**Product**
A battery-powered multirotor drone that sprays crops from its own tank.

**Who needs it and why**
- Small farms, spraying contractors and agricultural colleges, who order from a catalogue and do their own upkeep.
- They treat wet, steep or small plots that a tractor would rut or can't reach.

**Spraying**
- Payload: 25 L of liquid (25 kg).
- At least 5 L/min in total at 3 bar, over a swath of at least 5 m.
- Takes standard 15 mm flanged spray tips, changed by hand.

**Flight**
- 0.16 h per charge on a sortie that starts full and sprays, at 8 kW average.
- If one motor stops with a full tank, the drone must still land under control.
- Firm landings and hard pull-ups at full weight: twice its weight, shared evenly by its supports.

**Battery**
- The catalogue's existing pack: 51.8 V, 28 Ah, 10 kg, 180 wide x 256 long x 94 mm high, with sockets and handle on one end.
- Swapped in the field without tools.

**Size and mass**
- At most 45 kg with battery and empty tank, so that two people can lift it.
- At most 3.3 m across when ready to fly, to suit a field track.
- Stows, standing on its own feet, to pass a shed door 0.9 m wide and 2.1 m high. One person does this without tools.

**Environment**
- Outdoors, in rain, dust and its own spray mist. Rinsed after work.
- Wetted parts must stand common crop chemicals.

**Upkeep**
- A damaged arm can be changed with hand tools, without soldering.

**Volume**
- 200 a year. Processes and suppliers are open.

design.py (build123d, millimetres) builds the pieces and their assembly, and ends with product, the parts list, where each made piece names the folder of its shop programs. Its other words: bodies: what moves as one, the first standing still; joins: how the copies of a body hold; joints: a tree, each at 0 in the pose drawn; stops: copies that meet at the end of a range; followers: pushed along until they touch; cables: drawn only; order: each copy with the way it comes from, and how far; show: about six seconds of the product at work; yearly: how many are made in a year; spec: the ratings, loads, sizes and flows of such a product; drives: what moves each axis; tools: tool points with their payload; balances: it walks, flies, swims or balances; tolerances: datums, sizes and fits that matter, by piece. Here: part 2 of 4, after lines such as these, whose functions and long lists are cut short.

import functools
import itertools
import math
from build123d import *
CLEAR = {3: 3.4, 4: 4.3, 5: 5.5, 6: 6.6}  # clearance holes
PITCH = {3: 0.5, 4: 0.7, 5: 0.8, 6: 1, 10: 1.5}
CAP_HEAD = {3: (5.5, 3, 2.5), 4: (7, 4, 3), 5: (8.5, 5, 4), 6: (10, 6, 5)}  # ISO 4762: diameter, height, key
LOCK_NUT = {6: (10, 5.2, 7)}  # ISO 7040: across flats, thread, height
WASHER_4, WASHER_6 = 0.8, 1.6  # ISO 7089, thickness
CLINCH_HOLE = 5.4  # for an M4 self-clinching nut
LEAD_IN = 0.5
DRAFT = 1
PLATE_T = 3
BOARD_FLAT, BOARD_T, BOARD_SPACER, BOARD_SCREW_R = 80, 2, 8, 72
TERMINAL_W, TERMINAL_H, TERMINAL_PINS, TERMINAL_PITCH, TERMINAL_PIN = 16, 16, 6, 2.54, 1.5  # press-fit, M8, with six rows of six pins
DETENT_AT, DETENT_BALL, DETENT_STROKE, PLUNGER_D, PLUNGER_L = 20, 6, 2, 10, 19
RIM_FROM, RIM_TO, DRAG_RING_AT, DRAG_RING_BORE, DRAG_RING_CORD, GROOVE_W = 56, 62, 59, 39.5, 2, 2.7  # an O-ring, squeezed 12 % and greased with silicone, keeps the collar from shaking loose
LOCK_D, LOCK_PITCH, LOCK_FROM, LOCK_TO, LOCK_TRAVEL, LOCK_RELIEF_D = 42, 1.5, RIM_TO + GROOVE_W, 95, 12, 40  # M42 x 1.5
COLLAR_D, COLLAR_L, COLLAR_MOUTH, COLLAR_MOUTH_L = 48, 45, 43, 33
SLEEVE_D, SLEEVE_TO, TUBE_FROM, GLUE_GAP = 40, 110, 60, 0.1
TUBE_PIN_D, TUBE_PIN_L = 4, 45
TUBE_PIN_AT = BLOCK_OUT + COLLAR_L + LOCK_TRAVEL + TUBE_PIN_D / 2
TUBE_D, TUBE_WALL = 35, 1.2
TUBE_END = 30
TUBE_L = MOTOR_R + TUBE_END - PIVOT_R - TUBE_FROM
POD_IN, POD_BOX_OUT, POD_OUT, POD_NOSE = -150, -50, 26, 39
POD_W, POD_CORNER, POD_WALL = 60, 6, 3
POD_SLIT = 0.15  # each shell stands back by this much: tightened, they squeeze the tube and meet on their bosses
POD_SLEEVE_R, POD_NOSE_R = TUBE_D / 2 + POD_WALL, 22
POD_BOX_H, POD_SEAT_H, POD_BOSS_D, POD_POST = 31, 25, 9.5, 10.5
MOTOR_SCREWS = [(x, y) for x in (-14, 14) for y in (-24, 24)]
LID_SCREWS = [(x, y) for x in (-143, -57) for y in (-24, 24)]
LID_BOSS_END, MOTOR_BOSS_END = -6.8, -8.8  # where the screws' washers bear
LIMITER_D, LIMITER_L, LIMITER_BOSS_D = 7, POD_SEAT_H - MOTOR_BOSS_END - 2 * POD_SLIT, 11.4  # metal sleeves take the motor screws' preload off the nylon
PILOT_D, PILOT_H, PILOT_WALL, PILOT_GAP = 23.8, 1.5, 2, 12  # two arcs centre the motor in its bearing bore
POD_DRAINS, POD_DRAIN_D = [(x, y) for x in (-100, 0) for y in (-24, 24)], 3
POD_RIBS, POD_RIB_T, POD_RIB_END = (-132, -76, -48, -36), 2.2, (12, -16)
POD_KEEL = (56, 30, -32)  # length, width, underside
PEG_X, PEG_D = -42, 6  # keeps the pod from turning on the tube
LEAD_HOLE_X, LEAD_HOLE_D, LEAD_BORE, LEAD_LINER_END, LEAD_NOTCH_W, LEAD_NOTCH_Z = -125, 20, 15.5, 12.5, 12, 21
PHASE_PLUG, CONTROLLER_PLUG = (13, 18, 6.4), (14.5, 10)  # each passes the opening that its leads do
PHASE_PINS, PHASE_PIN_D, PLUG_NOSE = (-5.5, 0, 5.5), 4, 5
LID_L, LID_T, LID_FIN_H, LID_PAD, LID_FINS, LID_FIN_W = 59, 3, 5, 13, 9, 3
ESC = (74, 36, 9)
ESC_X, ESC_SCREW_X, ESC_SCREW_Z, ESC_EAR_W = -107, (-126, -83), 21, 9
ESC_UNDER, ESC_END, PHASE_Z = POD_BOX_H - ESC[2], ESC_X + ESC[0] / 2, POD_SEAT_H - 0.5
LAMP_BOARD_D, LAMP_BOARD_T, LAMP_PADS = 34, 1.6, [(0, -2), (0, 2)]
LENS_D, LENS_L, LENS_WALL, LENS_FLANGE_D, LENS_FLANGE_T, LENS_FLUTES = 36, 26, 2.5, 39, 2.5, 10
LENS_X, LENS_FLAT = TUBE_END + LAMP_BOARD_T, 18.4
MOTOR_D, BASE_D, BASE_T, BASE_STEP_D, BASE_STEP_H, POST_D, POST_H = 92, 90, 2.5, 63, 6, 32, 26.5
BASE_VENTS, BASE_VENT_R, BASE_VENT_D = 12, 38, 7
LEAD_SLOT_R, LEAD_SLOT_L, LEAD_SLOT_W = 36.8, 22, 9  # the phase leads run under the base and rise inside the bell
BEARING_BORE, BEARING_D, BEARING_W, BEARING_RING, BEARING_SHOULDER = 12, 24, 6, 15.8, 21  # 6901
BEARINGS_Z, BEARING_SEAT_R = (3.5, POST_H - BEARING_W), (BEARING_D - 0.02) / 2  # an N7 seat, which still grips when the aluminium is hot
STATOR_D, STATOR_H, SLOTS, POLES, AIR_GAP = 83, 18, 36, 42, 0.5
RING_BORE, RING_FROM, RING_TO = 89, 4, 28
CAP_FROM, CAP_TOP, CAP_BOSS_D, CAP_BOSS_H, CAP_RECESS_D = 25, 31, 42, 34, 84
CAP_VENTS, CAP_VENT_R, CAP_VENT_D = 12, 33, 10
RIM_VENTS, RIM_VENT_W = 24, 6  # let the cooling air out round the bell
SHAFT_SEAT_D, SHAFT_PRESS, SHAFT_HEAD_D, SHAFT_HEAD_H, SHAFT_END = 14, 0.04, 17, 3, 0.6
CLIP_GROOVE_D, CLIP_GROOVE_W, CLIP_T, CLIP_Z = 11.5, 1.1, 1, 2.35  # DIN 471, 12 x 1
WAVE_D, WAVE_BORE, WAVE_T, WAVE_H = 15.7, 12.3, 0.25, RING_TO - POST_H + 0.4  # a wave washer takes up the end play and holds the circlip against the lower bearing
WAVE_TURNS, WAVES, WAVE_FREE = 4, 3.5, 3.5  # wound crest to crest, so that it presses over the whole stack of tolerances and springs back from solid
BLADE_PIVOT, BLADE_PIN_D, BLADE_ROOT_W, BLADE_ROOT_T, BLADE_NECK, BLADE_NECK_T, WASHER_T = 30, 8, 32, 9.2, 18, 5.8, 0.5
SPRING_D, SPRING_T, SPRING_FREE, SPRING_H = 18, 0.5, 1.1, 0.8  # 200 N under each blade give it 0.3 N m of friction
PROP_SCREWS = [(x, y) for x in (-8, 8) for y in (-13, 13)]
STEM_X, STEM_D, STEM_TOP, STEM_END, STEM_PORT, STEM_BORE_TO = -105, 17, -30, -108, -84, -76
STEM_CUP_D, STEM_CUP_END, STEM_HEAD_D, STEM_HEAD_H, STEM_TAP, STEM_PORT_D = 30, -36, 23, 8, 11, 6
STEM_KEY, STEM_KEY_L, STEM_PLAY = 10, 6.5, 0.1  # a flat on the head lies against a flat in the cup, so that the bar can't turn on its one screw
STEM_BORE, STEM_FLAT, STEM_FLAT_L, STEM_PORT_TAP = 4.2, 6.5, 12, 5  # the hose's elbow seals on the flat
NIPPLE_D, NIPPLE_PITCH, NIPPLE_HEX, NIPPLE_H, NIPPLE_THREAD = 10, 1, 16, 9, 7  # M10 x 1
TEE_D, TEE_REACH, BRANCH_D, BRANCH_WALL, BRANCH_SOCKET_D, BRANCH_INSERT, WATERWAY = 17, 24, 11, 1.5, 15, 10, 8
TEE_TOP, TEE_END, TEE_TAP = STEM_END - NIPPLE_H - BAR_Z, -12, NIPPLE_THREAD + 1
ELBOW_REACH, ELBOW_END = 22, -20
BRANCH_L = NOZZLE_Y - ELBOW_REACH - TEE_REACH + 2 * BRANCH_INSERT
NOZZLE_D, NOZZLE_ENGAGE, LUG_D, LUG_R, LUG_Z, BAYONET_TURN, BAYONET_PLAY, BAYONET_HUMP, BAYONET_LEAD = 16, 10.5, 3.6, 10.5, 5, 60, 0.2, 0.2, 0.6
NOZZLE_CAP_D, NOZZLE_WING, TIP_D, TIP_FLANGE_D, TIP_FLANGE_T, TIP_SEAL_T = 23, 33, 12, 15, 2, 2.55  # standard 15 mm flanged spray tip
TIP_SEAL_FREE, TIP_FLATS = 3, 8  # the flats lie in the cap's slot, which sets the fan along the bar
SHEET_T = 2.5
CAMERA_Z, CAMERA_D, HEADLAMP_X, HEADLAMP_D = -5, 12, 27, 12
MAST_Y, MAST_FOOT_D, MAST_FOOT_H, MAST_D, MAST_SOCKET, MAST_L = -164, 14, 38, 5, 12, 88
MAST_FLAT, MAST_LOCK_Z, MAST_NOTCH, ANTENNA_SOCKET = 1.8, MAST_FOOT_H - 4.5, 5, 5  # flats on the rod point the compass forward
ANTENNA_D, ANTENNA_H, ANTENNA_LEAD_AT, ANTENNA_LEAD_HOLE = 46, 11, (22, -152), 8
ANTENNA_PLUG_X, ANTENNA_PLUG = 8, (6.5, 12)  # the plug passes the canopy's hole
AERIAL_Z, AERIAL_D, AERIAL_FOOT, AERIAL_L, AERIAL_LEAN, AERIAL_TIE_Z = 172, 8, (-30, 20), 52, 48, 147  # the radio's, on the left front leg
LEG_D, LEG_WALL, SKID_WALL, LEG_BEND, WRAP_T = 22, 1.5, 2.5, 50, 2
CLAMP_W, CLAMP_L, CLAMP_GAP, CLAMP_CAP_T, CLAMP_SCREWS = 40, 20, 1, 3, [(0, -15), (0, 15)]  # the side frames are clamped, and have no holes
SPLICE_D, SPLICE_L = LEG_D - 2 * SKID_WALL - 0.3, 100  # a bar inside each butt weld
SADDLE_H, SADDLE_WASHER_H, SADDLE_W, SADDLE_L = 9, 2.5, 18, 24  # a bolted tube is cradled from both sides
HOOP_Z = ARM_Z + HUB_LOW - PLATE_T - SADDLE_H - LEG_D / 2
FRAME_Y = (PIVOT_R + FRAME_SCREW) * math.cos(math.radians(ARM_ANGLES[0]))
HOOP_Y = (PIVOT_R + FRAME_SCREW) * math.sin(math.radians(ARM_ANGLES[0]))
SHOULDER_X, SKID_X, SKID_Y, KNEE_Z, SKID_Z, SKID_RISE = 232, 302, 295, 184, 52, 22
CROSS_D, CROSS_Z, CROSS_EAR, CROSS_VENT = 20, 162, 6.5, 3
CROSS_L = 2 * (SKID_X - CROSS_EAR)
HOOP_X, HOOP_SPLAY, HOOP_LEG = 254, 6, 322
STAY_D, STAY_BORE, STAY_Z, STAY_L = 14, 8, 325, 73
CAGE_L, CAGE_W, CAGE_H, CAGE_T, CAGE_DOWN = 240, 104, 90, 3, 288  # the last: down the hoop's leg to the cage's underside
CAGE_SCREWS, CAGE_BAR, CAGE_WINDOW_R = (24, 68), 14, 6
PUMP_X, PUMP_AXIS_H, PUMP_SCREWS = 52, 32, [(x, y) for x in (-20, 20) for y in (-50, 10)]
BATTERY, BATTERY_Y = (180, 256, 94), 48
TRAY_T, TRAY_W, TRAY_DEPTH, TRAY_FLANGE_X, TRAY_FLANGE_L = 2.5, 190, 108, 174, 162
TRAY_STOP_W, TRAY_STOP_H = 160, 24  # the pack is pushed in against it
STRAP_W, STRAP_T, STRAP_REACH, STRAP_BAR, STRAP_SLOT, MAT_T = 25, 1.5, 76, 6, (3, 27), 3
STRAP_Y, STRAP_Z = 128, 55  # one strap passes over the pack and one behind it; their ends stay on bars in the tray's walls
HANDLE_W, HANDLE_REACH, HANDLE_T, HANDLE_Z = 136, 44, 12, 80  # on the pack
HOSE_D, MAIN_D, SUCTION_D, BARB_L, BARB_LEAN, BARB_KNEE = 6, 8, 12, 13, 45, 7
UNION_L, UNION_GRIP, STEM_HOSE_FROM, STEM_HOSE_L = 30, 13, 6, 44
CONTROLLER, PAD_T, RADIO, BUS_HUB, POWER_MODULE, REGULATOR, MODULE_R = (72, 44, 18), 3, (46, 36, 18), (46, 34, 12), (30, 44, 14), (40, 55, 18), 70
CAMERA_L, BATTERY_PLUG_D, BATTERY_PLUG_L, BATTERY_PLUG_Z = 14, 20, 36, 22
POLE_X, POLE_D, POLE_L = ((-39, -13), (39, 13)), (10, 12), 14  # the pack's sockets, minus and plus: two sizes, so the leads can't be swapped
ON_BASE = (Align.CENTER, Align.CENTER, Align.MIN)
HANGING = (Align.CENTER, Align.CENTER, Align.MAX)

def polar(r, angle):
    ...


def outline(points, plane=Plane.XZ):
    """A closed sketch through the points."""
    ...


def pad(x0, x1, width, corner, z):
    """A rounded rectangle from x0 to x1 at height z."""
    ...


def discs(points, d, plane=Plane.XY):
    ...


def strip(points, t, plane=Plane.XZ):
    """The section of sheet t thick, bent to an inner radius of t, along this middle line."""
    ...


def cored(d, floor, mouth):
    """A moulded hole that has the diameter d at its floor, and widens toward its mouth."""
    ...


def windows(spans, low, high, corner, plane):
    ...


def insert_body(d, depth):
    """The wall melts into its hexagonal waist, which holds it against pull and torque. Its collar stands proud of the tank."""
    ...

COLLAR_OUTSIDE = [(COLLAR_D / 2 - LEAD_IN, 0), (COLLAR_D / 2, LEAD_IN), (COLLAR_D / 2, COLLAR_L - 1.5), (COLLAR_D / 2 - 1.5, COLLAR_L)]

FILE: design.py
COLLAR_INSIDE = [(COLLAR_MOUTH / 2 + 0.6, 0), (COLLAR_MOUTH / 2, 1.5), (COLLAR_MOUTH / 2, COLLAR_MOUTH_L), (LOCK_D / 2, COLLAR_MOUTH_L + 0.5), (LOCK_D / 2, COLLAR_L)]


def make_lock_collar():
    with BuildPart() as collar:
        revolve(outline(COLLAR_OUTSIDE + COLLAR_INSIDE[::-1]), Axis.Z)
    return collar.part


TUBE_MOTOR = TUBE_L - TUBE_END


def make_arm_tube():
    with BuildPart() as tube:
        with BuildSketch(Plane.YZ):
            Circle(TUBE_D / 2)
            Circle(TUBE_D / 2 - TUBE_WALL, mode=Mode.SUBTRACT)
        extrude(amount=TUBE_L)
        extrude(discs([(TUBE_PIN_AT - TUBE_FROM, 0)], TUBE_PIN_D, Plane.XZ), amount=TUBE_D, both=True, mode=Mode.SUBTRACT)
        extrude(discs([(TUBE_MOTOR + PEG_X, 0)], PEG_D), amount=TUBE_D, both=True, mode=Mode.SUBTRACT)
        extrude(discs([(TUBE_MOTOR + LEAD_HOLE_X, 0)], LEAD_HOLE_D), amount=TUBE_D, mode=Mode.SUBTRACT)
    return tube.part


# ================================================================ Motor pod

LENS_SEAT = LENS_X + LENS_FLANGE_T + 0.1


def pod_bore(past=5):
    """Half the section of what the two shells close round: tube, lamp board and lens."""
    tube, flange, lens = TUBE_D / 2, LENS_FLANGE_D / 2 + 0.2, LENS_D / 2 + 0.2
    return outline([(POD_IN - past, 0), (POD_IN - past, tube), (LENS_X - 0.2, tube), (LENS_X - 0.1, flange), (LENS_SEAT, flange), (LENS_SEAT + 0.1, lens),
                    (POD_NOSE + past, lens), (POD_NOSE + past, 0)], Plane.XY)


def pod_sleeve(start):
    return outline([(start, 0), (start + 0.7, POD_SLEEVE_R), (TUBE_END - 3, POD_SLEEVE_R), (TUBE_END - 1, POD_NOSE_R), (POD_NOSE - 0.8, POD_NOSE_R), (POD_NOSE, 0)], Plane.XY)


def lead_way():
    """The bore of the liner that keeps the leads off the edge of the tube's hole."""
    return Pos(LEAD_HOLE_X, 0) * cored(LEAD_BORE, LEAD_LINER_END, POD_BOX_H)


def motor_pilot():
    top, low, r = POD_SEAT_H + PILOT_H, TUBE_D / 2 - 3, PILOT_D / 2
    lean = math.tan(math.radians(DRAFT))
    with BuildPart() as pilot:
        revolve(outline([(r - PILOT_H * lean, top), (r + (POD_SEAT_H - low) * lean, low), (r - PILOT_WALL - (top - low) * lean, low), (r - PILOT_WALL, top)]), Axis.Z)
        with BuildSketch(Plane.XY.offset(top)):
            Rectangle(PILOT_GAP, 2 * PILOT_D)
        extrude(amount=low - top, taper=DRAFT, mode=Mode.SUBTRACT)
    return pilot.part


def pod_upper_moulding():
    """A saddle on the tube, with a box for the speed controller and a seat for the motor."""
    inner, floor = POD_W - 2 * POD_WALL, POD_SLIT + POD_WALL
    with BuildPart() as pod:
        extrude(pad(POD_IN, POD_BOX_OUT, POD_W, POD_CORNER, POD_SLIT), amount=POD_BOX_H - POD_SLIT, taper=DRAFT)
        extrude(pad(POD_IN, POD_OUT, POD_W, POD_CORNER, POD_SLIT), amount=POD_SEAT_H - POD_SLIT, taper=DRAFT)
        with BuildSketch(Plane.XY.offset(POD_BOX_H)) as box:  # a cross, which leaves a post for each screw
            with Locations(((POD_IN + POD_BOX_OUT) / 2, 0)):
                Rectangle(POD_BOX_OUT - POD_IN - 2 * POD_WALL + 1, POD_W - 2 * POD_POST)
                Rectangle(POD_BOX_OUT - POD_IN - 2 * POD_POST - 2, inner)
            fillet(box.vertices(), 2)
        extrude(amount=floor - POD_BOX_H, taper=DRAFT / 2, mode=Mode.SUBTRACT)
        extrude(pad(POD_BOX_OUT, POD_OUT - POD_WALL, inner, POD_CORNER - POD_WALL, floor), amount=POD_BOX_H, taper=-DRAFT / 2, mode=Mode.SUBTRACT)
        notch = [(-LEAD_NOTCH_W / 2, LEAD_NOTCH_Z), (LEAD_NOTCH_W / 2, LEAD_NOTCH_Z), (LEAD_NOTCH_W / 2 + 1, POD_BOX_H + 1), (-LEAD_NOTCH_W / 2 - 1, POD_BOX_H + 1)]
        extrude(outline(notch, Plane.YZ.offset(POD_BOX_OUT)), amount=POD_WALL + 1, both=True, mode=Mode.SUBTRACT)
        revolve(pod_sleeve(POD_IN + 1), Axis.X, 180)
        extrude(discs(MOTOR_SCREWS, LIMITER_BOSS_D, Plane.XY.offset(POD_SLIT)), amount=POD_SEAT_H - POD_SLIT, taper=DRAFT)
        add(motor_pilot())
        revolve(pod_bore(), Axis.X, mode=Mode.SUBTRACT)
        split(bisect_by=Plane.XY.offset(POD_SLIT))
        extrude(discs([(PEG_X, 0)], PEG_D - 0.3, Plane.XY.offset(TUBE_D / 2 + 0.5)), amount=-2.5)
        extrude(discs([(LEAD_HOLE_X, 0)], LEAD_HOLE_D - 0.4, Plane.XY.offset(TUBE_D / 2 + 0.3)), amount=LEAD_LINER_END - TUBE_D / 2 - 0.3, taper=DRAFT)
        for points, d in ((LID_SCREWS, CLEAR[5]), (MOTOR_SCREWS, LIMITER_D + 0.1), (POD_DRAINS, POD_DRAIN_D)):
            with Locations(*points):
                add(cored(d, 0, POD_BOX_H + 1), mode=Mode.SUBTRACT)
        add(lead_way(), mode=Mode.SUBTRACT)
    return pod.part


ESC_SCREWS = [Pos(x, 0, POD_SLIT) * Rot(0, 0, turn) * Pos(0, -POD_W / 2) * Rot(90 - DRAFT, 0, 0) * Pos(0, ESC_SCREW_Z) for x in ESC_SCREW_X for turn in (0, 180)]  # z points out of the wall


def make_pod_upper():
    with BuildPart() as pod:
        add(pod_upper_moulding())
        with Locations(*ESC_SCREWS):
            Hole(CLEAR[4] / 2, 2 * POD_WALL)
    return pod.part


def pod_lower_room(past=5):
    """The lower shell's bore, with a flat for the lens, and its two wells: the keel, and the room for the stem's screw."""
    length, width, under = POD_KEEL
    with BuildPart() as wells:
        revolve(pod_bore(past), Axis.X)
        split(bisect_by=Plane.XY.offset(-LENS_FLAT - 0.05))
        extrude(pad(POD_WALL - length / 2, length / 2 - POD_WALL, width - 2 * POD_WALL, POD_CORNER - POD_WALL, 0), amount=under + POD_WALL, taper=DRAFT)
        extrude(discs([(STEM_X, 0)], STEM_HEAD_D + 1.5), amount=STEM_TOP + POD_WALL, taper=DRAFT)
    return wells.part


def make_pod_lower():
    """The clamp's other half, with the cup that carries the nozzle stem."""
    length, width, under = POD_KEEL
    with BuildPart() as rib:
        with BuildSketch():
            Rectangle(POD_RIB_T, POD_W)
        extrude(amount=POD_RIB_END[1], taper=DRAFT)
        half = [(POD_W / 2 - 1, -1), POD_RIB_END]
        extrude(outline(half + [(-y, z) for y, z in half[::-1]], Plane.YZ), amount=POD_RIB_T, both=True, mode=Mode.INTERSECT)
    with BuildSketch(Plane.XY.offset(STEM_TOP)) as seat:
        with Locations((STEM_X, 0)):
            Circle(STEM_HEAD_D / 2 + STEM_PLAY)
        split(bisect_by=Plane.YZ.offset(STEM_X - STEM_KEY - STEM_PLAY))
    with BuildPart() as pod:
        extrude(pad(POD_IN, POD_OUT, POD_W, POD_CORNER, -POD_SLIT), amount=-POD_WALL, taper=DRAFT)
        revolve(pod_sleeve(POD_IN + 0.2), Axis.X, -180)
        extrude(pad(-length / 2, length / 2, width, POD_CORNER, 0), amount=under, taper=DRAFT)
        extrude(discs([(STEM_X, 0)], STEM_CUP_D + 1), amount=STEM_CUP_END, taper=DRAFT)
        for points, d, end in ((LID_SCREWS, POD_BOSS_D, LID_BOSS_END), (MOTOR_SCREWS, LIMITER_BOSS_D, MOTOR_BOSS_END)):
            extrude(discs(points, d), amount=end, taper=DRAFT)
        with Locations(*[(x, 0) for x in POD_RIBS]):
            add(rib.part)
        add(pod_lower_room(), mode=Mode.SUBTRACT)
        split(bisect_by=Plane.XY.offset(-POD_SLIT), keep=Keep.BOTTOM)
        extrude(discs([(PEG_X, 0)], PEG_D - 0.3, Plane.XY.offset(-TUBE_D / 2 - 0.5)), amount=2.5)
        extrude(seat.sketch, amount=STEM_CUP_END, taper=-DRAFT, mode=Mode.SUBTRACT)
        for points, d in ((LID_SCREWS, CLEAR[4]), (MOTOR_SCREWS, LIMITER_D + 0.2), ([(STEM_X, 0)], CLEAR[5]), ([(0, 0), *POD_DRAINS], POD_DRAIN_D)):
            extrude(discs(points, d), amount=STEM_CUP_END, mode=Mode.SUBTRACT)
    return pod.part


def lid_section():
    """The lid's extruded section: a pad at each end for the screws, and fins between."""
    span = POD_BOX_OUT - POD_IN - 2 * LID_PAD
    gap = (span - LID_FINS * LID_FIN_W) / (LID_FINS + 1)
    points = [(POD_IN, 0), (POD_BOX_OUT, 0), (POD_BOX_OUT, LID_T + LID_FIN_H)]
    for k in range(LID_FINS + 1):
        x = POD_BOX_OUT - LID_PAD - k * (gap + LID_FIN_W)
        points += [(x, LID_T + LID_FIN_H), (x, LID_T), (x - gap, LID_T), (x - gap, LID_T + LID_FIN_H)]
    return points + [(POD_IN, LID_T + LID_FIN_H)]


def make_controller_lid():
    with BuildPart() as lid:
        extrude(outline(lid_section()), amount=LID_L / 2, both=True)
        with Locations(*LID_SCREWS):
            Hole(4 / 2)
    return lid.part


def lens_room():
    with BuildPart() as room:
        extrude(discs([(0, 0)], LENS_D - 2 * LENS_WALL), amount=LENS_L - LENS_WALL, taper=2 * DRAFT)
        fillet(room.edges().sort_by(Axis.Z)[-1], LENS_WALL)
    return room.part


def make_lamp_lens():
    with BuildPart() as lens:
        extrude(discs([(0, 0)], LENS_D), amount=LENS_L, taper=2 * DRAFT)
        fillet(lens.edges().sort_by(Axis.Z)[-1], 2 * LENS_WALL)
        with BuildSketch():
            Circle(LENS_FLANGE_D / 2)
            Rectangle(2 * LENS_FLAT, LENS_FLANGE_D + 2, mode=Mode.INTERSECT)  # one flat keys it, the other takes the gate
        extrude(amount=LENS_FLANGE_T)
        with BuildSketch(Plane.XY.offset(LENS_L / 2)):
            with PolarLocations(LENS_D / 2 + 2, LENS_FLUTES):
                Circle(3.2)
        extrude(amount=LENS_L / 2, taper=-2 * DRAFT, mode=Mode.SUBTRACT)
        add(lens_room(), mode=Mode.SUBTRACT)
    return lens.part


def make_lamp_board():
    with BuildPart() as board:
        Cylinder(LAMP_BOARD_D / 2, LAMP_BOARD_T, align=ON_BASE)
    return board.part


# ================================================================ Motor

BASE_OUTSIDE = [(POST_D / 2 - LEAD_IN, POST_H), (POST_D / 2, POST_H - LEAD_IN), (POST_D / 2, BASE_STEP_H), (BASE_STEP_D / 2, BASE_STEP_H),
                (BASE_STEP_D / 2, BASE_T), (BASE_D / 2, BASE_T), (BASE_D / 2, 0)]
BASE_UPPER_SEAT = [(BEARING_SEAT_R + LEAD_IN, POST_H), (BEARING_SEAT_R, POST_H - LEAD_IN), (BEARING_SEAT_R, BEARINGS_Z[1]), (BEARING_SHOULDER / 2, BEARINGS_Z[1])]
BASE_LOWER_SEAT = [(BEARING_SEAT_R + LEAD_IN, 0), (BEARING_SEAT_R, LEAD_IN), (BEARING_SEAT_R, BEARINGS_Z[0] + BEARING_W), (BEARING_SHOULDER / 2, BEARINGS_Z[0] + BEARING_W)]
BASE_VENT_PLACES = [polar(BASE_VENT_R, 180 + 360 * k / BASE_VENTS) for k in range(1, BASE_VENTS)]


def make_motor_base():
    with BuildPart() as base:
        revolve(outline(BASE_OUTSIDE + BASE_LOWER_SEAT + BASE_UPPER_SEAT[::-1]), Axis.Z)
        with Locations(*BASE_VENT_PLACES):
            Hole(BASE_VENT_D / 2)
        with BuildSketch():
            with Locations((-LEAD_SLOT_R, 0)):
                SlotOverall(LEAD_SLOT_L, LEAD_SLOT_W, rotation=90)  # the phase leads are sleeved and potted in it
        extrude(amount=BASE_T, mode=Mode.SUBTRACT)
        with Locations(*MOTOR_SCREWS):
            Hole(4 / 2)
    return base.part


SPIGOT_R = (RING_BORE - GLUE_GAP) / 2
CAP_UNDERSIDE = [(SPIGOT_R - LEAD_IN, CAP_FROM), (SPIGOT_R, CAP_FROM + LEAD_IN), (SPIGOT_R, RING_TO), (MOTOR_D / 2, RING_TO), (MOTOR_D / 2, RING_TO + 1)]
CAP_UPPER_SIDE = [(CAP_BOSS_D / 2, CAP_BOSS_H), (CAP_BOSS_D / 2, CAP_TOP), (MOTOR_D / 2 - 4, CAP_TOP), (MOTOR_D / 2, RING_TO + 1)]
CAP_RECESS = [(CAP_RECESS_D / 2, CAP_FROM), (CAP_RECESS_D / 2, RING_TO), (SHAFT_SEAT_D / 2, RING_TO)]


def rim_vents():
    with BuildSketch(Plane.XY.offset(CAP_FROM)) as vents:
        with PolarLocations(RING_BORE / 2, RIM_VENTS):
            Rectangle(MOTOR_D - CAP_RECESS_D, RIM_VENT_W)
    return vents.sketch


def make_rotor_cap():
    with BuildPart() as cap:
        revolve(outline(CAP_UNDERSIDE + CAP_UPPER_SIDE[-2::-1] + [(SHAFT_SEAT_D / 2 + LEAD_IN, CAP_BOSS_H), (SHAFT_SEAT_D / 2, CAP_BOSS_H - LEAD_IN)] + CAP_RECESS[::-1]), Axis.Z)
        with Locations((0, 0, CAP_BOSS_H)):
            with PolarLocations(CAP_VENT_R, CAP_VENTS):
                Hole(CAP_VENT_D / 2)
            with Locations(*PROP_SCREWS):
                Hole(4 / 2)
        extrude(rim_vents(), amount=RING_TO - CAP_FROM, mode=Mode.SUBTRACT)
    return cap.part


SHAFT_TOP, SHAFT_SEAT_R, SHAFT_HEAD_R = CAP_BOSS_H + SHAFT_HEAD_H, (SHAFT_SEAT_D + SHAFT_PRESS) / 2, SHAFT_HEAD_D / 2 - 0.025
SHAFT_OUTSIDE = [(BEARING_BORE / 2 - LEAD_IN, SHAFT_END), (BEARING_BORE / 2, SHAFT_END + LEAD_IN), (BEARING_BORE / 2, RING_TO), (SHAFT_SEAT_R - 0.2, RING_TO),
                 (SHAFT_SEAT_R, RING_TO + LEAD_IN), (SHAFT_SEAT_R, CAP_BOSS_H), (SHAFT_HEAD_R, CAP_BOSS_H), (SHAFT_HEAD_R, SHAFT_TOP - LEAD_IN), (SHAFT_HEAD_R - LEAD_IN, SHAFT_TOP)]


def make_motor_shaft():
    """. Its head takes the thrust from the cap, and centres the propeller."""
    with BuildPart() as shaft:
        revolve(outline([(0, SHAFT_END), *SHAFT_OUTSIDE, (0, SHAFT_TOP)]), Axis.Z)
        with BuildSketch(Plane.XY.offset(CLIP_Z)):
            Circle(BEARING_BORE)
            Circle(CLIP_GROOVE_D / 2, mode=Mode.SUBTRACT)
        extrude(amount=CLIP_GROOVE_W, mode=Mode.SUBTRACT)
    return shaft.part


# ================================================================ Nozzle bar

STEM_L = STEM_TOP - STEM_END
STEM_OUTSIDE = [(STEM_D / 2 - LEAD_IN, -STEM_L), (STEM_D / 2, LEAD_IN - STEM_L), (STEM_D / 2, -STEM_HEAD_H - 3), (STEM_HEAD_D / 2, -STEM_HEAD_H), (STEM_HEAD_D / 2, -LEAD_IN), (STEM_HEAD_D / 2 - LEAD_IN, 0)]


def make_nozzle_stem():
    with BuildPart() as stem:
        revolve(outline([(0, -STEM_L), *STEM_OUTSIDE, (0, 0)]), Axis.Z)
        CounterBoreHole((5 - PITCH[5]) / 2, 5 / 2, STEM_TAP, STEM_TAP + 3)
        with Locations((-STEM_KEY, 0, 0)):
            Box(STEM_D, STEM_HEAD_D, STEM_KEY_L, align=(Align.MAX, Align.CENTER, Align.MAX), mode=Mode.SUBTRACT)
        with Locations(Pos(0, 0, -STEM_L) * Rot(180, 0, 0)):
            CounterBoreHole((NIPPLE_D - NIPPLE_PITCH) / 2, NIPPLE_D / 2, NIPPLE_THREAD + 2, NIPPLE_THREAD + 4)
            Hole(STEM_BORE / 2, STEM_BORE_TO - STEM_END)
        with Locations(Pos(-STEM_FLAT, 0, STEM_PORT - STEM_TOP) * Rot(0, -90, 0)):
            Box(STEM_FLAT_L, STEM_D, STEM_D, align=ON_BASE, mode=Mode.SUBTRACT)
            CounterBoreHole((STEM_PORT_D - PITCH[STEM_PORT_D]) / 2, STEM_PORT_D / 2, STEM_PORT_TAP, STEM_FLAT)
    return stem.part


def branch_room(reach, past=0):
    """The waterway and the tube's socket in a boss that runs along +y."""
    socket, floor, slope = (BRANCH_D + GLUE_GAP) / 2, reach - BRANCH_INSERT, math.tan(math.radians(0.6 * DRAFT))
    return outline([(0, 0), (WATERWAY / 2 - floor * slope, 0), (WATERWAY / 2, floor), (socket, floor), (socket + (BRANCH_INSERT + past) * slope, reach + past), (0, reach + past)], Plane.XY)


def tee_body():
    with BuildPart() as tee:
        for end in (TEE_TOP, TEE_END):
            extrude(discs([(0, 0)], TEE_D), amount=end, taper=DRAFT)
        extrude(discs([(0, 0)], BRANCH_SOCKET_D, Plane.XZ), amount=TEE_REACH, both=True)
        for turn in (0, 180):
            revolve(Rot(0, 0, turn) * branch_room(TEE_REACH), Axis.Y, mode=Mode.SUBTRACT)
    return tee.part


def make_nozzle_tee():
    """The upright waterway has a thread at each end."""
    with BuildPart() as tee:
        add(tee_body())
        with Locations(Pos(0, 0, TEE_TOP), Pos(0, 0, TEE_END) * Rot(180, 0, 0)):
            CounterBoreHole((NIPPLE_D - NIPPLE_PITCH) / 2, NIPPLE_D / 2, TEE_TAP, TEE_TOP)
    return tee.part


def elbow_room():
    with BuildPart() as room:
        extrude(discs([(0, 0)], WATERWAY + 2, Plane.XY.offset(ELBOW_END)), amount=WATERWAY / 2 + 1 - ELBOW_END, taper=DRAFT)
    return room.part


def make_nozzle_elbow():
    crown = NOZZLE_D / 2
    with BuildPart() as elbow:
        with Locations((0, 0, ELBOW_END)):
            Cylinder(crown, crown + 1 - ELBOW_END, align=ON_BASE)
        fillet(elbow.edges().sort_by(Axis.Z)[-1], crown - 2)
        extrude(discs([(0, 0)], BRANCH_SOCKET_D, Plane.XZ), amount=-ELBOW_REACH)
        extrude(discs([(0, ELBOW_END + LUG_Z)], LUG_D, Plane.YZ), amount=LUG_R, both=True)
        revolve(branch_room(ELBOW_REACH), Axis.Y, mode=Mode.SUBTRACT)
        add(elbow_room(), mode=Mode.SUBTRACT)
    return elbow.part


def make_branch_tube():
    with BuildPart() as tube:
        Cylinder(BRANCH_D / 2, BRANCH_L, align=ON_BASE)
        Hole(BRANCH_D / 2 - BRANCH_WALL)
    return tube.part


TIP_SEAT = -TIP_SEAL_T - TIP_FLANGE_T


def bayonet_window(reach):
    """The window in which one lug turns; it lies along +x. Its roof is a ramp from the lug's way in to a hump before its seat."""
    r, seat = LUG_D / 2 + BAYONET_PLAY, -LUG_R * math.sin(math.radians(BAYONET_TURN / 2))
    low, roof = LUG_Z - r - BAYONET_HUMP, LUG_Z + LUG_D / 2
    section = [(seat - r, low), (r - seat, low), (r - seat, roof + BAYONET_LEAD), (2.6, roof + BAYONET_LEAD), (-0.8, roof - BAYONET_HUMP),
               (-1.5, roof - BAYONET_HUMP), (-2.3, roof), (seat - r, roof)]
    with BuildPart() as window:
        extrude(outline(section, Plane.YZ), amount=reach, dir=(1, 0, 0))
    return window.part


def nozzle_cap_room():
    with BuildPart() as room:
        add(cored(NOZZLE_D + BAYONET_PLAY, TIP_SEAT, NOZZLE_ENGAGE))
        with BuildSketch(Plane.XY.offset(LUG_Z)):
            Rectangle(2 * (LUG_R + BAYONET_PLAY), LUG_D + 2 * BAYONET_PLAY, rotation=BAYONET_TURN / 2)  # the lugs' way in
        extrude(amount=NOZZLE_ENGAGE - LUG_Z, taper=-DRAFT)
    return room.part


def make_nozzle_cap():
    """A bayonet cap; its origin is the middle of the elbow's end. The seal's spring keeps the lugs behind the humps."""
    high = NOZZLE_ENGAGE - TIP_SEAT + 2.5
    with BuildPart() as cap:
        extrude(discs([(0, 0)], NOZZLE_CAP_D, Plane.XY.offset(NOZZLE_ENGAGE)), amount=-high, taper=2 * DRAFT)
        chamfer(cap.edges().sort_by(Axis.Z)[0], 2.5)
        with BuildSketch(Plane.XY.offset(NOZZLE_ENGAGE)):
            RectangleRounded(NOZZLE_WING, LUG_D + 2, 2, rotation=BAYONET_TURN / 2)
        extrude(amount=-NOZZLE_ENGAGE, taper=DRAFT)
        add(nozzle_cap_room(), mode=Mode.SUBTRACT)
        with PolarLocations(0, 2):
            add(bayonet_window(NOZZLE_WING), mode=Mode.SUBTRACT)
        with BuildSketch():
            Circle(TIP_D / 2 + 0.15)
            Rectangle(TIP_FLATS + 0.3, NOZZLE_D, rotation=-BAYONET_TURN / 2, mode=Mode.INTERSECT)
        extrude(amount=-high, mode=Mode.SUBTRACT)
    return cap.part


# ================================================================ Landing frame, cages and tray

FOOT_Z = LEG_D / 2 + WRAP_T + LEG_BEND  # the centre of a foot's bend
FOOT_CORNER_Z = FOOT_Z - LEG_BEND * math.tan(math.radians(90 + SKID_RISE) / 2)
SKID_KINK_Y = SKID_Y - (SKID_Z - FOOT_CORNER_Z) / math.tan(math.radians(SKID_RISE))
SIDE_FRAME_HALF = [(0, FRAME_Y, HOOP_Z), (SHOULDER_X, FRAME_Y, HOOP_Z), (SKID_X, SKID_Y, KNEE_Z), (SKID_X, SKID_Y, FOOT_CORNER_Z), (SKID_X, SKID_KINK_Y, SKID_Z)]
SIDE_FRAME_PATH = [(x, -y, z) for x, y, z in SIDE_FRAME_HALF] + SIDE_FRAME_HALF[::-1]
LEG = Pos(HOOP_X, 0, HOOP_Z) * Rot(0, -HOOP_SPLAY, 0)  # the top of a hoop's right leg; z runs up the leg
HOOP_END = (LEG * Pos(0, 0, -HOOP_LEG)).position
HOOP_PATH = [(HOOP_END.X, 0, HOOP_END.Z), (HOOP_X, 0, HOOP_Z), (-HOOP_X, 0, HOOP_Z), (-HOOP_END.X, 0, HOOP_END.Z)]
CAGE = LEG * Pos(LEG_D / 2 + SADDLE_WASHER_H, 0, -CAGE_DOWN)
CAGE_GRIP = LEG_D + 2 * SADDLE_WASHER_H
SIDES = (Rot(0, 0, 0), Rot(0, 0, 180))


def bent_tube(corners, d, bore):
    with BuildPart() as tube:
        with BuildLine() as path:
            FilletPolyline(*corners, radius=LEG_BEND)
        with BuildSketch(Plane(corners[0], z_dir=Vector(corners[1]) - Vector(corners[0]))):
            Circle(d / 2)
            Circle(bore / 2, mode=Mode.SUBTRACT)
        sweep(path=path.wire())
    return tube.part


def make_side_frame():
    """Shoulder, leg, foot and arched skid of one side; the two are butt-welded under the hub."""
    with BuildPart() as frame:
        add(bent_tube(SIDE_FRAME_PATH, LEG_D, LEG_D - 2 * SKID_WALL))
    return frame.part


SPLICE_END = [(SPLICE_D / 2 - 1, SPLICE_L / 2), (SPLICE_D / 2, SPLICE_L / 2 - 1)]


def make_frame_splice():
    with BuildPart() as splice:
        revolve(outline([(0, 0), (0, SPLICE_L / 2), *SPLICE_END, (SPLICE_D / 2, 0)]), Axis.Z)
        mirror(about=Plane.XY)
    return splice.part


CLAMP_TOP, CLAMP_UNDER = LEG_D / 2 + SADDLE_H, LEG_D / 2 + CLAMP_CAP_T
CLAMP_SEAT, CLAMP_SINK_D = LEG_D / 2 + CAP_HEAD[6][1] + 0.2, CAP_HEAD[6][0] + 1  # for the head of the screw into the root block


def clamp_section(high):
    """One half of a clamp, above the tube's axis."""
    with BuildSketch(Plane.YZ) as section:
        with Locations((0, high)):
            Rectangle(CLAMP_W, high - CLAMP_GAP / 2, align=(Align.CENTER, Align.MAX))
        Circle(LEG_D / 2, mode=Mode.SUBTRACT)
    return section.sketch


def make_frame_clamp():
    with BuildPart() as clamp:
        extrude(clamp_section(CLAMP_TOP), amount=CLAMP_L / 2, both=True)
        with Locations(Rot(180, 0, 0)):
            CounterBoreHole(CLEAR[6] / 2, CLAMP_SINK_D / 2, CLAMP_SEAT)
        with Locations(*CLAMP_SCREWS):
            Hole(5 / 2)
    return clamp.part


def make_clamp_cap():
    with BuildPart() as cap:
        extrude(clamp_section(CLAMP_UNDER), amount=CLAMP_L / 2, both=True)
        with Locations(*CLAMP_SCREWS):
            Hole(CLEAR[5] / 2)
    return cap.part


def make_cross_tube():
    with BuildPart() as tube:
        with BuildSketch(Plane.YZ):
            Circle(CROSS_D / 2)
            Circle(CROSS_D / 2 - LEG_WALL, mode=Mode.SUBTRACT)
        extrude(amount=CROSS_L / 2, both=True)
        with Locations((-SKID_X, 0), (SKID_X, 0)):
            Hole(LEG_D / 2, CROSS_D)
        with Locations((0, 0, -CROSS_D / 2)):
            Hole(CROSS_VENT / 2, CROSS_D / 2)  # vents the weld
    return tube.part


def make_cage_hoop():
    with BuildPart() as hoop:
        add(bent_tube(HOOP_PATH, LEG_D, LEG_D - 2 * LEG_WALL))
        with Locations((-FRAME_Y, 0, HOOP_Z), (FRAME_Y, 0, HOOP_Z)):
            Hole(CLEAR[6] / 2 + 0.2, LEG_D)
        with Locations(*[side * CAGE * Pos(-CAGE_GRIP / 2, 0, z) * Rot(0, 90, 0) for side in SIDES for z in CAGE_SCREWS]):
            Hole(CLEAR[6] / 2 + 0.2, LEG_D)
        extrude(discs([(0, STAY_Z)], STAY_D + 0.2, Plane.YZ), amount=2 * HOOP_X, both=True, mode=Mode.SUBTRACT)
    return hoop.part


def make_tank_stay():
    """Welded through a hoop's leg; the tank's screw passes inside it."""
    with BuildPart() as stay:
        Cylinder(STAY_D / 2, STAY_L, align=ON_BASE)
        Hole(STAY_BORE / 2)
    return stay.part


def saddle_section(high):
    with BuildSketch(Plane.YZ) as section:
        Rectangle(SADDLE_W, high + LEG_D / 2, align=(Align.CENTER, Align.MAX))
        with Locations((0, -high - LEG_D / 2)):
            Circle(LEG_D / 2, mode=Mode.SUBTRACT)
    return section.sketch


def saddle_block(high):
    with BuildPart() as saddle:
        extrude(saddle_section(high), amount=SADDLE_L / 2, both=True)
        Hole(CLEAR[6] / 2)
    return saddle.part


def make_saddle():
    return saddle_block(SADDLE_H)


def make_saddle_washer():
    return saddle_block(SADDLE_WASHER_H)


CAGE_EDGE = 2 * CAGE_T  # where a bend ends
CAGE_INNER_WINDOWS = [(-102, -80), (-52, 52), (80, 102)]
CAGE_OUTER_WINDOWS = [(-102, -44), (-32, 32), (44, 102)]

CAGE_FLOOR_WINDOWS = [(-102, -66), (26, 58), (70, 102)]
CAGE_END_WINDOWS = [(CAGE_BAR + CAGE_EDGE, CAGE_W - CAGE_BAR - CAGE_EDGE)]


def make_side_cage():
    """An open basket; x runs outward from the wall that is bolted to the hoops."""
    mid, end = CAGE_T / 2, CAGE_L / 2
    with BuildPart() as cage:
        extrude(strip([(mid, CAGE_H), (mid, mid), (CAGE_W - mid, mid), (CAGE_W - mid, CAGE_H)], CAGE_T), amount=end - CAGE_EDGE, both=True)
        ends = strip([(mid - end, CAGE_H), (mid - end, mid), (end - mid, mid), (end - mid, CAGE_H)], CAGE_T, Plane.YZ.offset(CAGE_W / 2))
        extrude(ends, amount=CAGE_W / 2 - CAGE_EDGE, both=True)
        fillet(cage.edges().group_by(Axis.Z)[-1].filter_by(lambda edge: edge.length < CAGE_EDGE), CAGE_WINDOW_R)
        for spans, plane in ((CAGE_INNER_WINDOWS, Plane.YZ), (CAGE_OUTER_WINDOWS, Plane.YZ.offset(CAGE_W)), (CAGE_END_WINDOWS, Plane.XZ.offset(end)), (CAGE_END_WINDOWS, Plane.XZ.offset(-end))):
            extrude(windows(spans, CAGE_BAR, CAGE_H - CAGE_BAR, CAGE_WINDOW_R, plane), amount=CAGE_T, both=True, mode=Mode.SUBTRACT)
        extrude(windows(CAGE_FLOOR_WINDOWS, *CAGE_END_WINDOWS[0], CAGE_WINDOW_R, Plane.YX), amount=CAGE_T, both=True, mode=Mode.SUBTRACT)
        extrude(discs([(y, z) for y in (-HOOP_Y, HOOP_Y) for z in CAGE_SCREWS], CLEAR[6] + 0.4, Plane.YZ), amount=CAGE_T, mode=Mode.SUBTRACT)
        extrude(discs([(PUMP_X + x, y) for x, y in PUMP_SCREWS], CLEAR[4]), amount=CAGE_T, mode=Mode.SUBTRACT)
    return cage.part


TRAY_FRONT, TRAY_REAR, TRAY_HEEL = BATTERY_Y - BATTERY[1] / 2, BATTERY_Y + BATTERY[1] / 2, 24
TRAY_WINDOWS, TRAY_WINDOW_Z = [(-64, -8), (8, 64)], (20, 84)
TRAY_FLOOR_WINDOWS, TRAY_FLOOR_WINDOW_W = [(-60, 40), (56, 156)], 70
STRAPS = [Pos(0, STRAP_Y, TRAY_T + MAT_T + BATTERY[2]), Pos(0, TRAY_REAR, STRAP_Z) * Rot(-90, 0, 0)]  # z points out of the pack


def strap_slots(plane):
    """Two slots in each wall for each strap, which leave a bar between them."""
    with BuildSketch(plane) as slots:
        for place, turn in zip(STRAPS, (90, 0)):
            for side in (-1, 1):
                with Locations(tuple((place * Pos(0, 0, side * (STRAP_BAR + STRAP_SLOT[0]) / 2 - STRAP_REACH)).position)[1:]):
                    RectangleRounded(*STRAP_SLOT, 1, rotation=turn)
    return slots.sketch


def make_battery_tray():
    """. A hat section that hangs under the cage hoops."""
    mid, half = TRAY_T / 2, TRAY_W / 2 - TRAY_T / 2
    top, flange_end = TRAY_DEPTH - mid, TRAY_FRONT + TRAY_FLANGE_L
    with BuildPart() as tray:
        hat = [(-TRAY_FLANGE_X, top), (-half, top), (-half, mid), (half, mid), (half, top), (TRAY_FLANGE_X, top)]
        extrude(strip(hat, TRAY_T, Plane.XZ.offset(-TRAY_REAR)), amount=BATTERY[1] - TRAY_T, dir=(0, -1, 0))
        extrude(strip([(TRAY_FRONT - mid, TRAY_STOP_H), (TRAY_FRONT - mid, mid), (TRAY_FRONT + 4 * TRAY_T, mid)], TRAY_T, Plane.YZ), amount=TRAY_STOP_W / 2, both=True)
        extrude(strap_slots(Plane.YZ), amount=TRAY_W, both=True, mode=Mode.SUBTRACT)
        rake = [(flange_end, TRAY_DEPTH), (flange_end, TRAY_DEPTH - TRAY_HEEL / 2), (TRAY_REAR, TRAY_HEEL), (TRAY_REAR, TRAY_DEPTH)]
        extrude(outline(rake, Plane.YZ), amount=TRAY_FLANGE_X, both=True, mode=Mode.SUBTRACT)
        extrude(windows(TRAY_WINDOWS, *TRAY_WINDOW_Z, CAGE_WINDOW_R, Plane.YZ), amount=TRAY_W, both=True, mode=Mode.SUBTRACT)
        extrude(windows(TRAY_FLOOR_WINDOWS, -TRAY_FLOOR_WINDOW_W / 2, TRAY_FLOOR_WINDOW_W / 2, CAGE_WINDOW_R, Plane.YX), amount=TRAY_T, both=True, mode=Mode.SUBTRACT)
        with Locations(*[(x, y, TRAY_DEPTH) for x in (-FRAME_Y, FRAME_Y) for y in (-HOOP_Y, HOOP_Y)]):
            Hole(CLEAR[6] / 2 + 0.2, TRAY_T)
    return tray.part


def make_battery_mat():
    with BuildPart() as mat:
        with BuildSketch():
            RectangleRounded(BATTERY[0] - 4, BATTERY[1] - 6, 4)
        extrude(amount=MAT_T)
    return mat.part

# ================================================================ Bought parts

def turned(points):
    with BuildPart() as part:
        revolve(outline(points), Axis.Z)
    return part.part


def ring(outer, bore, high, start=0):
    return turned([(bore / 2, start), (outer / 2, start), (outer / 2, start + high), (bore / 2, start + high)])


def hexagon(flats, z=0):
    with BuildSketch(Plane.XY.offset(z)) as sketch:
        RegularPolygon(flats / 2, 6, major_radius=False)
    return sketch.sketch


@functools.cache
def make_cap_screw(d, length):
    head, high, key = CAP_HEAD[d]
    with BuildPart() as screw:
        revolve(outline([(0, -length), (0.4 * d, -length), (d / 2, 0.1 * d - length), (d / 2, 0), (head / 2, 0), (head / 2, 0.9 * high), (head / 2 - 0.1 * high, high), (0, high)]), Axis.Z)
        extrude(hexagon(key, high), amount=-0.55 * high, mode=Mode.SUBTRACT)
    return screw.part


def make_washer_screw(length):
    """M4 with a captive washer; its origin lies under the washer."""
    with BuildPart() as screw:
        add(Pos(0, 0, WASHER_4) * make_cap_screw(4, length))
        Cylinder(9 / 2, WASHER_4, align=ON_BASE)
    return screw.part


def make_button_screw(length):
    with BuildPart() as screw:  # ISO 7380, M4
        revolve(outline([(0, -length), (1.6, -length), (2, 0.4 - length), (2, 0), (3.8, 0), (3.8, 0.3), (3.4, 0.9), (1.6, 2.2), (0, 2.2)]), Axis.Z)
        extrude(hexagon(2.5, 2.2), amount=-1.3, mode=Mode.SUBTRACT)
    return screw.part


def make_shoulder_screw(d, length, thread, thread_length, head, high, key):
    r = d / 2 - 0.01
    with BuildPart() as screw:  # its origin is the shoulder's end
        revolve(outline([(0, -thread_length), (thread / 2 - 0.5, -thread_length), (thread / 2, 0.5 - thread_length), (thread / 2, 0), (r, 0), (r, length),
                         (head / 2, length), (head / 2, length + high - 0.5), (head / 2 - 0.5, length + high), (0, length + high)]), Axis.Z)
        extrude(hexagon(key, length + high), amount=-0.55 * high, mode=Mode.SUBTRACT)
    return screw.part


def make_lock_nut(d):
    flats, thread, high = LOCK_NUT[d]
    with BuildPart() as nut:
        extrude(hexagon(flats), amount=thread)
        Cylinder(0.46 * flats, high, align=ON_BASE)
        Hole(d / 2)
    return nut.part


def make_clinch_nut():
    """M4; its shank lies in the sheet, under z = 0."""
    return turned([(2, -0.9), (CLINCH_HOLE / 2, -0.9), (CLINCH_HOLE / 2, 0), (3.95, 0), (3.95, 2), (2, 2)])


def make_panel_nut():
    with BuildPart() as nut:
        extrude(hexagon(14), amount=2)
        Hole(CAMERA_D / 2)
    return nut.part


def make_moulded_insert(d, outside, depth):
    with BuildPart() as insert:
        add(insert_body(outside, depth))
        Hole(d / 2, depth - 1)
    return insert.part


def make_set_screw():
    with BuildPart() as screw:  # ISO 4026, M3 x 5
        revolve(outline([(0, 0), (1.5, 0), (1.5, -4.5), (1, -5), (0, -5)]), Axis.Z)
        extrude(hexagon(1.5), amount=-2, mode=Mode.SUBTRACT)
    return screw.part


def make_plunger():
    """Its mouth is z = 0. The spring is left out"""
    r, bore = PLUNGER_D / 2, DETENT_BALL / 2 + 0.03
    with BuildPart() as plunger:
        revolve(outline([(bore - 0.18, 0), (r - 1, 0), (r, 1), (r, PLUNGER_L), (0, PLUNGER_L), (0, DETENT_BALL), (bore, DETENT_BALL), (bore, 0.5)]), Axis.Z)
        with Locations((0, 0, PLUNGER_L)):
            Box(1.6, PLUNGER_D, 4, mode=Mode.SUBTRACT)
    return plunger.part


def make_plunger_ball():
    with BuildPart() as ball:
        Sphere(DETENT_BALL / 2)
    return ball.part


def make_wave_washer():
    """Flat wire wound from a trough to a crest, about its middle plane; each turn's troughs stand on the crests below."""
    turns = WAVE_TURNS - 0.5 / WAVES
    pitch = WAVE_H / (turns + 1)
    rise, steps = (pitch - WAVE_T - 0.01) / 2, round(8 * WAVES * turns)
    height = lambda turn: pitch * (turn - turns / 2) - rise * math.cos(math.tau * WAVES * turn) - WAVE_T / 2
    rims = [Edge.make_spline([(*polar(d / 2, 360 * turns * k / steps), height(turns * k / steps)) for k in range(steps + 1)]) for d in (WAVE_BORE, WAVE_D)]
    with BuildPart() as washer:
        add(Solid.extrude(Face.make_surface_from_curves(*rims), (0, 0, WAVE_T)))
    return washer.part


def make_grommet(hole):
    r, under = hole / 2 - 0.05, -PLATE_T - 0.1
    with BuildPart() as grommet:
        revolve(outline([(r - 1, 1), (r - 0.4, 1.6), (r + 1.5, 1.6), (r + 1.5, 0), (r, 0), (r, under), (r + 0.45, under), (r - 0.4, under - 2.4), (r - 1, under - 2.4)]), Axis.Z)
        with PolarLocations(r, 4):  # four fingers
            Box(4, 1.2, 2 * PLATE_T, align=HANGING, mode=Mode.SUBTRACT)
    return grommet.part


def make_drag_ring():
    with BuildPart() as o_ring:
        Torus((DRAG_RING_BORE + DRAG_RING_CORD) / 2, DRAG_RING_CORD / 2)
    return o_ring.part


def make_disc_spring():
    """At its free height, about its middle; the inner rim is the upper one, and bears on the blade's bush."""
    inner, outer, half = BLADE_PIN_D / 2 + 0.1, SPRING_D / 2, SPRING_FREE / 2
    return turned([(outer, -half), (inner, half - SPRING_T), (inner, half), (outer, SPRING_T - half)])


def make_circlip():
    inner = CLIP_GROOVE_D / 2
    with BuildPart() as clip:
        with BuildSketch():
            with Locations((0, 0.4)):
                Circle(inner + 1.4)
            with Locations((0, -0.6 * inner)):
                Rectangle(10, inner, align=(Align.CENTER, Align.MAX))
            Circle(inner + 3.3, mode=Mode.INTERSECT)
            Circle(inner, mode=Mode.SUBTRACT)
            Rectangle(3.3, 2 * inner, align=(Align.CENTER, Align.MAX), mode=Mode.SUBTRACT)
        extrude(amount=CLIP_T)
    return clip.part


COIL_R, COIL_H = (32.5, 39.5), 2.5


def make_stator():
    """A laminated stack with a coil on each tooth."""
    with BuildPart() as stator:
        with BuildSketch():
            Circle(STATOR_D / 2)
            Circle((POST_D + GLUE_GAP / 2) / 2, mode=Mode.SUBTRACT)
            with PolarLocations(STATOR_D / 2, SLOTS, 180 / SLOTS):
                Rectangle(3, 1.6, mode=Mode.SUBTRACT)
            with PolarLocations(24, 6):
                Circle(5.5, mode=Mode.SUBTRACT)
        extrude(amount=STATOR_H)
        with BuildSketch(Plane.XY.offset(-COIL_H)):
            with PolarLocations(sum(COIL_R) / 2, SLOTS):
                Rectangle(COIL_R[1] - COIL_R[0], 5)
        extrude(amount=STATOR_H + 2 * COIL_H)
    return stator.part


def make_magnet_ring():
    face = STATOR_D / 2 + AIR_GAP
    with BuildPart() as rotor:
        add(ring(MOTOR_D, RING_BORE, RING_TO - RING_FROM, RING_FROM))
        with BuildSketch(Plane.XY.offset(BASE_STEP_H)):
            with PolarLocations(face + 1.5, POLES):
                Rectangle(3, 5)
        extrude(amount=STATOR_H)
        extrude(rim_vents(), amount=RING_TO - CAP_FROM, mode=Mode.SUBTRACT)
    return rotor.part


def make_module(length, width, high):
    """A cased electronic unit that stands on z = 0."""
    with BuildPart() as case:
        extrude(pad(-length / 2, length / 2, width, 3, 0), amount=high)
        chamfer(case.edges().group_by(Axis.Z)[-1], 1)
    return case.part


ESC_PLACE = Pos(ESC_X, 0, POD_BOX_H) * Rot(180, 0, 0)
ESC_THREADS = [ESC_PLACE.inverse() * place for place in ESC_SCREWS]


def make_speed_controller():
    """It hangs under the lid, with a socket for the arm's harness, one for the motor, and four tapped ears."""
    reach = POD_W / 2 - POD_WALL - 0.12 - ESC[1] / 2
    with BuildPart() as controller:
        add(make_module(*ESC))
        with Locations(*[(x - ESC_X, side * (ESC[1] + reach) / 2) for x in ESC_SCREW_X for side in (-1, 1)]):
            Box(ESC_EAR_W, reach, POD_BOX_H - ESC_SCREW_Z + ESC_EAR_W / 2, align=ON_BASE)
        with Locations(*ESC_THREADS):
            Hole(4 / 2, 10)
        with Locations((LEAD_HOLE_X - ESC_X, 0, ESC[2])):
            Hole(CONTROLLER_PLUG[0] / 2 - 1, PLUG_NOSE)
        extrude(discs([(y, POD_BOX_H - PHASE_Z) for y in PHASE_PINS], PHASE_PIN_D, Plane.YZ.offset(ESC[0] / 2)), amount=-PLUG_NOSE, mode=Mode.SUBTRACT)
    return controller.part


def make_phase_plug():
    """Its origin is the middle of its face; the pins point to -x."""
    length, width, high = PHASE_PLUG
    with BuildPart() as plug:
        with BuildSketch(Plane.YZ):
            SlotOverall(width, high)
        extrude(amount=length)
        extrude(discs([(y, 0) for y in PHASE_PINS], PHASE_PIN_D, Plane.YZ), amount=-PLUG_NOSE)
    return plug.part


def make_radio():
    with BuildPart() as radio:
        add(make_module(*RADIO))
        with Locations((0, 0, RADIO[2])):
            Cylinder(14, 6, mode=Mode.SUBTRACT)
            Cylinder(5, 4, align=HANGING)
            with PolarLocations(8.5, 7):  # its fan
                Box(9, 1, 4, align=HANGING)
    return radio.part


def make_plug(length, width, high):
    """A keyed two-pole socket with its plug in it; the poles lie along y."""
    with BuildPart() as plug:
        Box(width, length, high, align=ON_BASE)
        chamfer(plug.edges().filter_by(Axis.Z).group_by(Axis.Y)[0], 0.3 * width)
    return plug.part


def make_round_plug(d, length):
    """Its nose points to +z; a groove marks the key."""
    with BuildPart() as plug:
        Cylinder(d / 2 - 1, PLUG_NOSE, align=ON_BASE)
        Cylinder(d / 2, length, align=HANGING)
        with Locations((0, d / 2)):
            Box(1, 1.4, length, align=HANGING, mode=Mode.SUBTRACT)
    return plug.part


def make_terminal():
    with BuildPart() as terminal:  # with the lead's lug screwed on, under its boot
        Box(TERMINAL_W, TERMINAL_W, TERMINAL_H, align=ON_BASE)
        chamfer(terminal.edges().group_by(Axis.Z)[-1], 2)
        with GridLocations(TERMINAL_PITCH, TERMINAL_PITCH, TERMINAL_PINS, TERMINAL_PINS):
            Cylinder(TERMINAL_PIN / 2, BOARD_T + 1.5, align=HANGING)  # compliant pins, 1.7 wide when free, so they give and the board doesn't: drawn as they sit
    return terminal.part


def make_antenna():
    r, top = ANTENNA_D / 2, ANTENNA_H - ANTENNA_SOCKET
    with BuildPart() as antenna:
        revolve(outline([(0, -ANTENNA_SOCKET), (r - 4, -ANTENNA_SOCKET), (r, -2), (r, 1), (r - 4, 4), (r / 2, top), (0, top)]), Axis.Z)
        with BuildSketch():
            Circle((MAST_D + GLUE_GAP) / 2)
            split(bisect_by=Plane.ZX.offset(-MAST_FLAT - GLUE_GAP / 2))
        extrude(amount=-ANTENNA_SOCKET, mode=Mode.SUBTRACT)
        extrude(discs([(ANTENNA_PLUG_X, 0)], ANTENNA_PLUG[0] - 2, Plane.XY.offset(-ANTENNA_SOCKET)), amount=PLUG_NOSE, mode=Mode.SUBTRACT)
    return antenna.part


def make_aerial():
    """Its origin is the knuckle; the foot stands along the leg, and the whip leans down and outward."""
    r, (low, top) = AERIAL_D / 2, AERIAL_FOOT
    with BuildPart() as aerial:
        revolve(outline([(0, low), (r, low), (r, top - 2), (r - 2, top), (0, top)]), Axis.Z)
        add(Rot(0, 180 + AERIAL_LEAN, 0) * turned([(0, 0), (2.5, 0), (2.5, AERIAL_L - 12), (3.5, AERIAL_L - 10), (3.5, AERIAL_L), (0, AERIAL_L)]))
    return aerial.part


def make_camera():
    with BuildPart() as camera:
        Box(19, 19, CAMERA_L, align=HANGING)
        Cylinder(CAMERA_D / 2, SHEET_T + 3, align=ON_BASE)
        with Locations((0, 0, SHEET_T + 3)):
            Hole(4, 1)
    return camera.part


def make_headlamp():
    return turned([(0, -CAMERA_L), (HEADLAMP_D / 2, -CAMERA_L), (HEADLAMP_D / 2, 0), (8, 0), (8, 2), (5, 4), (0, 4.5)])


def make_battery():
    with BuildPart() as pack:
        Box(*BATTERY, align=ON_BASE)
        fillet(pack.edges(), 4)
        with BuildSketch(Plane.XZ.offset(-BATTERY[1] / 2)):
            for pair, d in zip(POLE_X, POLE_D):
                with Locations(*[(x, BATTERY_PLUG_Z) for x in pair]):
                    Circle(d / 2)
        extrude(amount=POLE_L, mode=Mode.SUBTRACT)
        with BuildSketch(Plane((0, BATTERY[1] / 2, HANDLE_Z))):
            RectangleRounded(HANDLE_W, 2 * HANDLE_REACH, 1.5 * HANDLE_T)
            offset(amount=-HANDLE_T, mode=Mode.SUBTRACT)
        extrude(amount=HANDLE_T / 2, both=True)
    return pack.part


def make_battery_plug(pin):
    """z points out of the pack, along the lead."""
    r = BATTERY_PLUG_D / 2
    return turned([(0, -POLE_L), (pin / 2, -POLE_L), (pin / 2, 0), (r, 0), (r, BATTERY_PLUG_L - 8), (r - 2, BATTERY_PLUG_L), (0, BATTERY_PLUG_L)])


def make_strap():
    """It lies on the pack at z = 0. One eye is sewn round its bar, the other is closed by hook and loop."""
    with BuildPart() as strap:
        with BuildSketch(Plane.XZ):
            with Locations((0, -STRAP_REACH)):
                Rectangle(TRAY_W + 2 * STRAP_T, STRAP_REACH + STRAP_T, align=(Align.CENTER, Align.MIN))
                Rectangle(TRAY_W, STRAP_REACH, align=(Align.CENTER, Align.MIN), mode=Mode.SUBTRACT)
                with GridLocations(TRAY_W - TRAY_T, 0, 2, 1):
                    RectangleRounded(TRAY_T + 2 * STRAP_T, STRAP_BAR + 2 * STRAP_T, 1)
                    Rectangle(TRAY_T, STRAP_BAR, mode=Mode.SUBTRACT)
        extrude(amount=STRAP_W / 2, both=True)
    return strap.part


def make_tie(tube_d, held_d, slack, width=7.6, thick=1.6):
    """Round a tube along x, and what lies under it."""
    hose = (0, -(tube_d + held_d) / 2)
    with BuildPart() as tie:
        for grow, mode in ((thick, Mode.ADD), (0, Mode.SUBTRACT)):
            a, b = tube_d / 2 + grow, held_d / 2 + slack + grow
            lean = math.degrees(math.asin((a - b) / -hose[1]))
            top, low = polar(a, -lean), Vector(*polar(b, -lean)) + Vector(*hose)
            with BuildSketch(Plane.YZ):
                with BuildLine():
                    ThreePointArc(top, (0, a), (-top[0], top[1]))
                    Line((-top[0], top[1]), (-low.X, low.Y))
                    ThreePointArc((-low.X, low.Y), (0, hose[1] - b), low)
                    Line(low, top)
                make_face()
            extrude(amount=width / 2, both=True, mode=mode)
        with Locations((0, 0, (tube_d + thick) / 2)):
            Box(width + 2.4, width + 1.4, 3 * thick, align=ON_BASE)
    return tie.part


def make_hose_union():
    r, end, stop = HOSE_D / 2, UNION_L / 2, UNION_L / 2 - UNION_GRIP
    return turned([(r, -end), (5.5, -end), (5.5, -4), (4.5, -3), (4.5, 3), (5.5, 4), (5.5, end), (r, end), (r, stop), (2, stop), (2, -stop), (r, -stop)])


def barb(start, way, d, length):
    """A hose tail for a hose of outside diameter d."""
    return Plane(start, z_dir=way) * turned([(0, 0), (0.36 * d, 0), (0.36 * d, length - 4), (0.42 * d, length - 4), (0.32 * d, length), (0, length)])


def make_stem_elbow():
    """z points out of the stem's port, x upward."""
    tail = Plane(Pos(0, 0, BARB_KNEE) * Rot(0, BARB_LEAN, 0))
    with BuildPart() as elbow:
        Cylinder(STEM_PORT_D / 2, 4.5, align=HANGING)
        extrude(hexagon(9), amount=3)
        Cylinder(3.5, BARB_KNEE + 3, align=ON_BASE)
        extrude(discs([(0, 0)], HOSE_D, tail), amount=STEM_HOSE_FROM)
        add(barb(tail.origin, tail.z_dir, HOSE_D, STEM_HOSE_FROM + BARB_L))
        extrude(discs([(0, 0)], 3, Plane.XY.offset(BARB_KNEE + 1)), amount=-20, mode=Mode.SUBTRACT)
        extrude(discs([(0, 0)], 2.6, tail), amount=STEM_HOSE_FROM + BARB_L, mode=Mode.SUBTRACT)
    return elbow.part


def make_nipple():
    with BuildPart() as nipple:
        extrude(hexagon(NIPPLE_HEX), amount=NIPPLE_H)
        with Locations((0, 0, NIPPLE_H / 2)):
            Cylinder(NIPPLE_D / 2, NIPPLE_H + 2 * NIPPLE_THREAD)
        Hole(3)
    return nipple.part
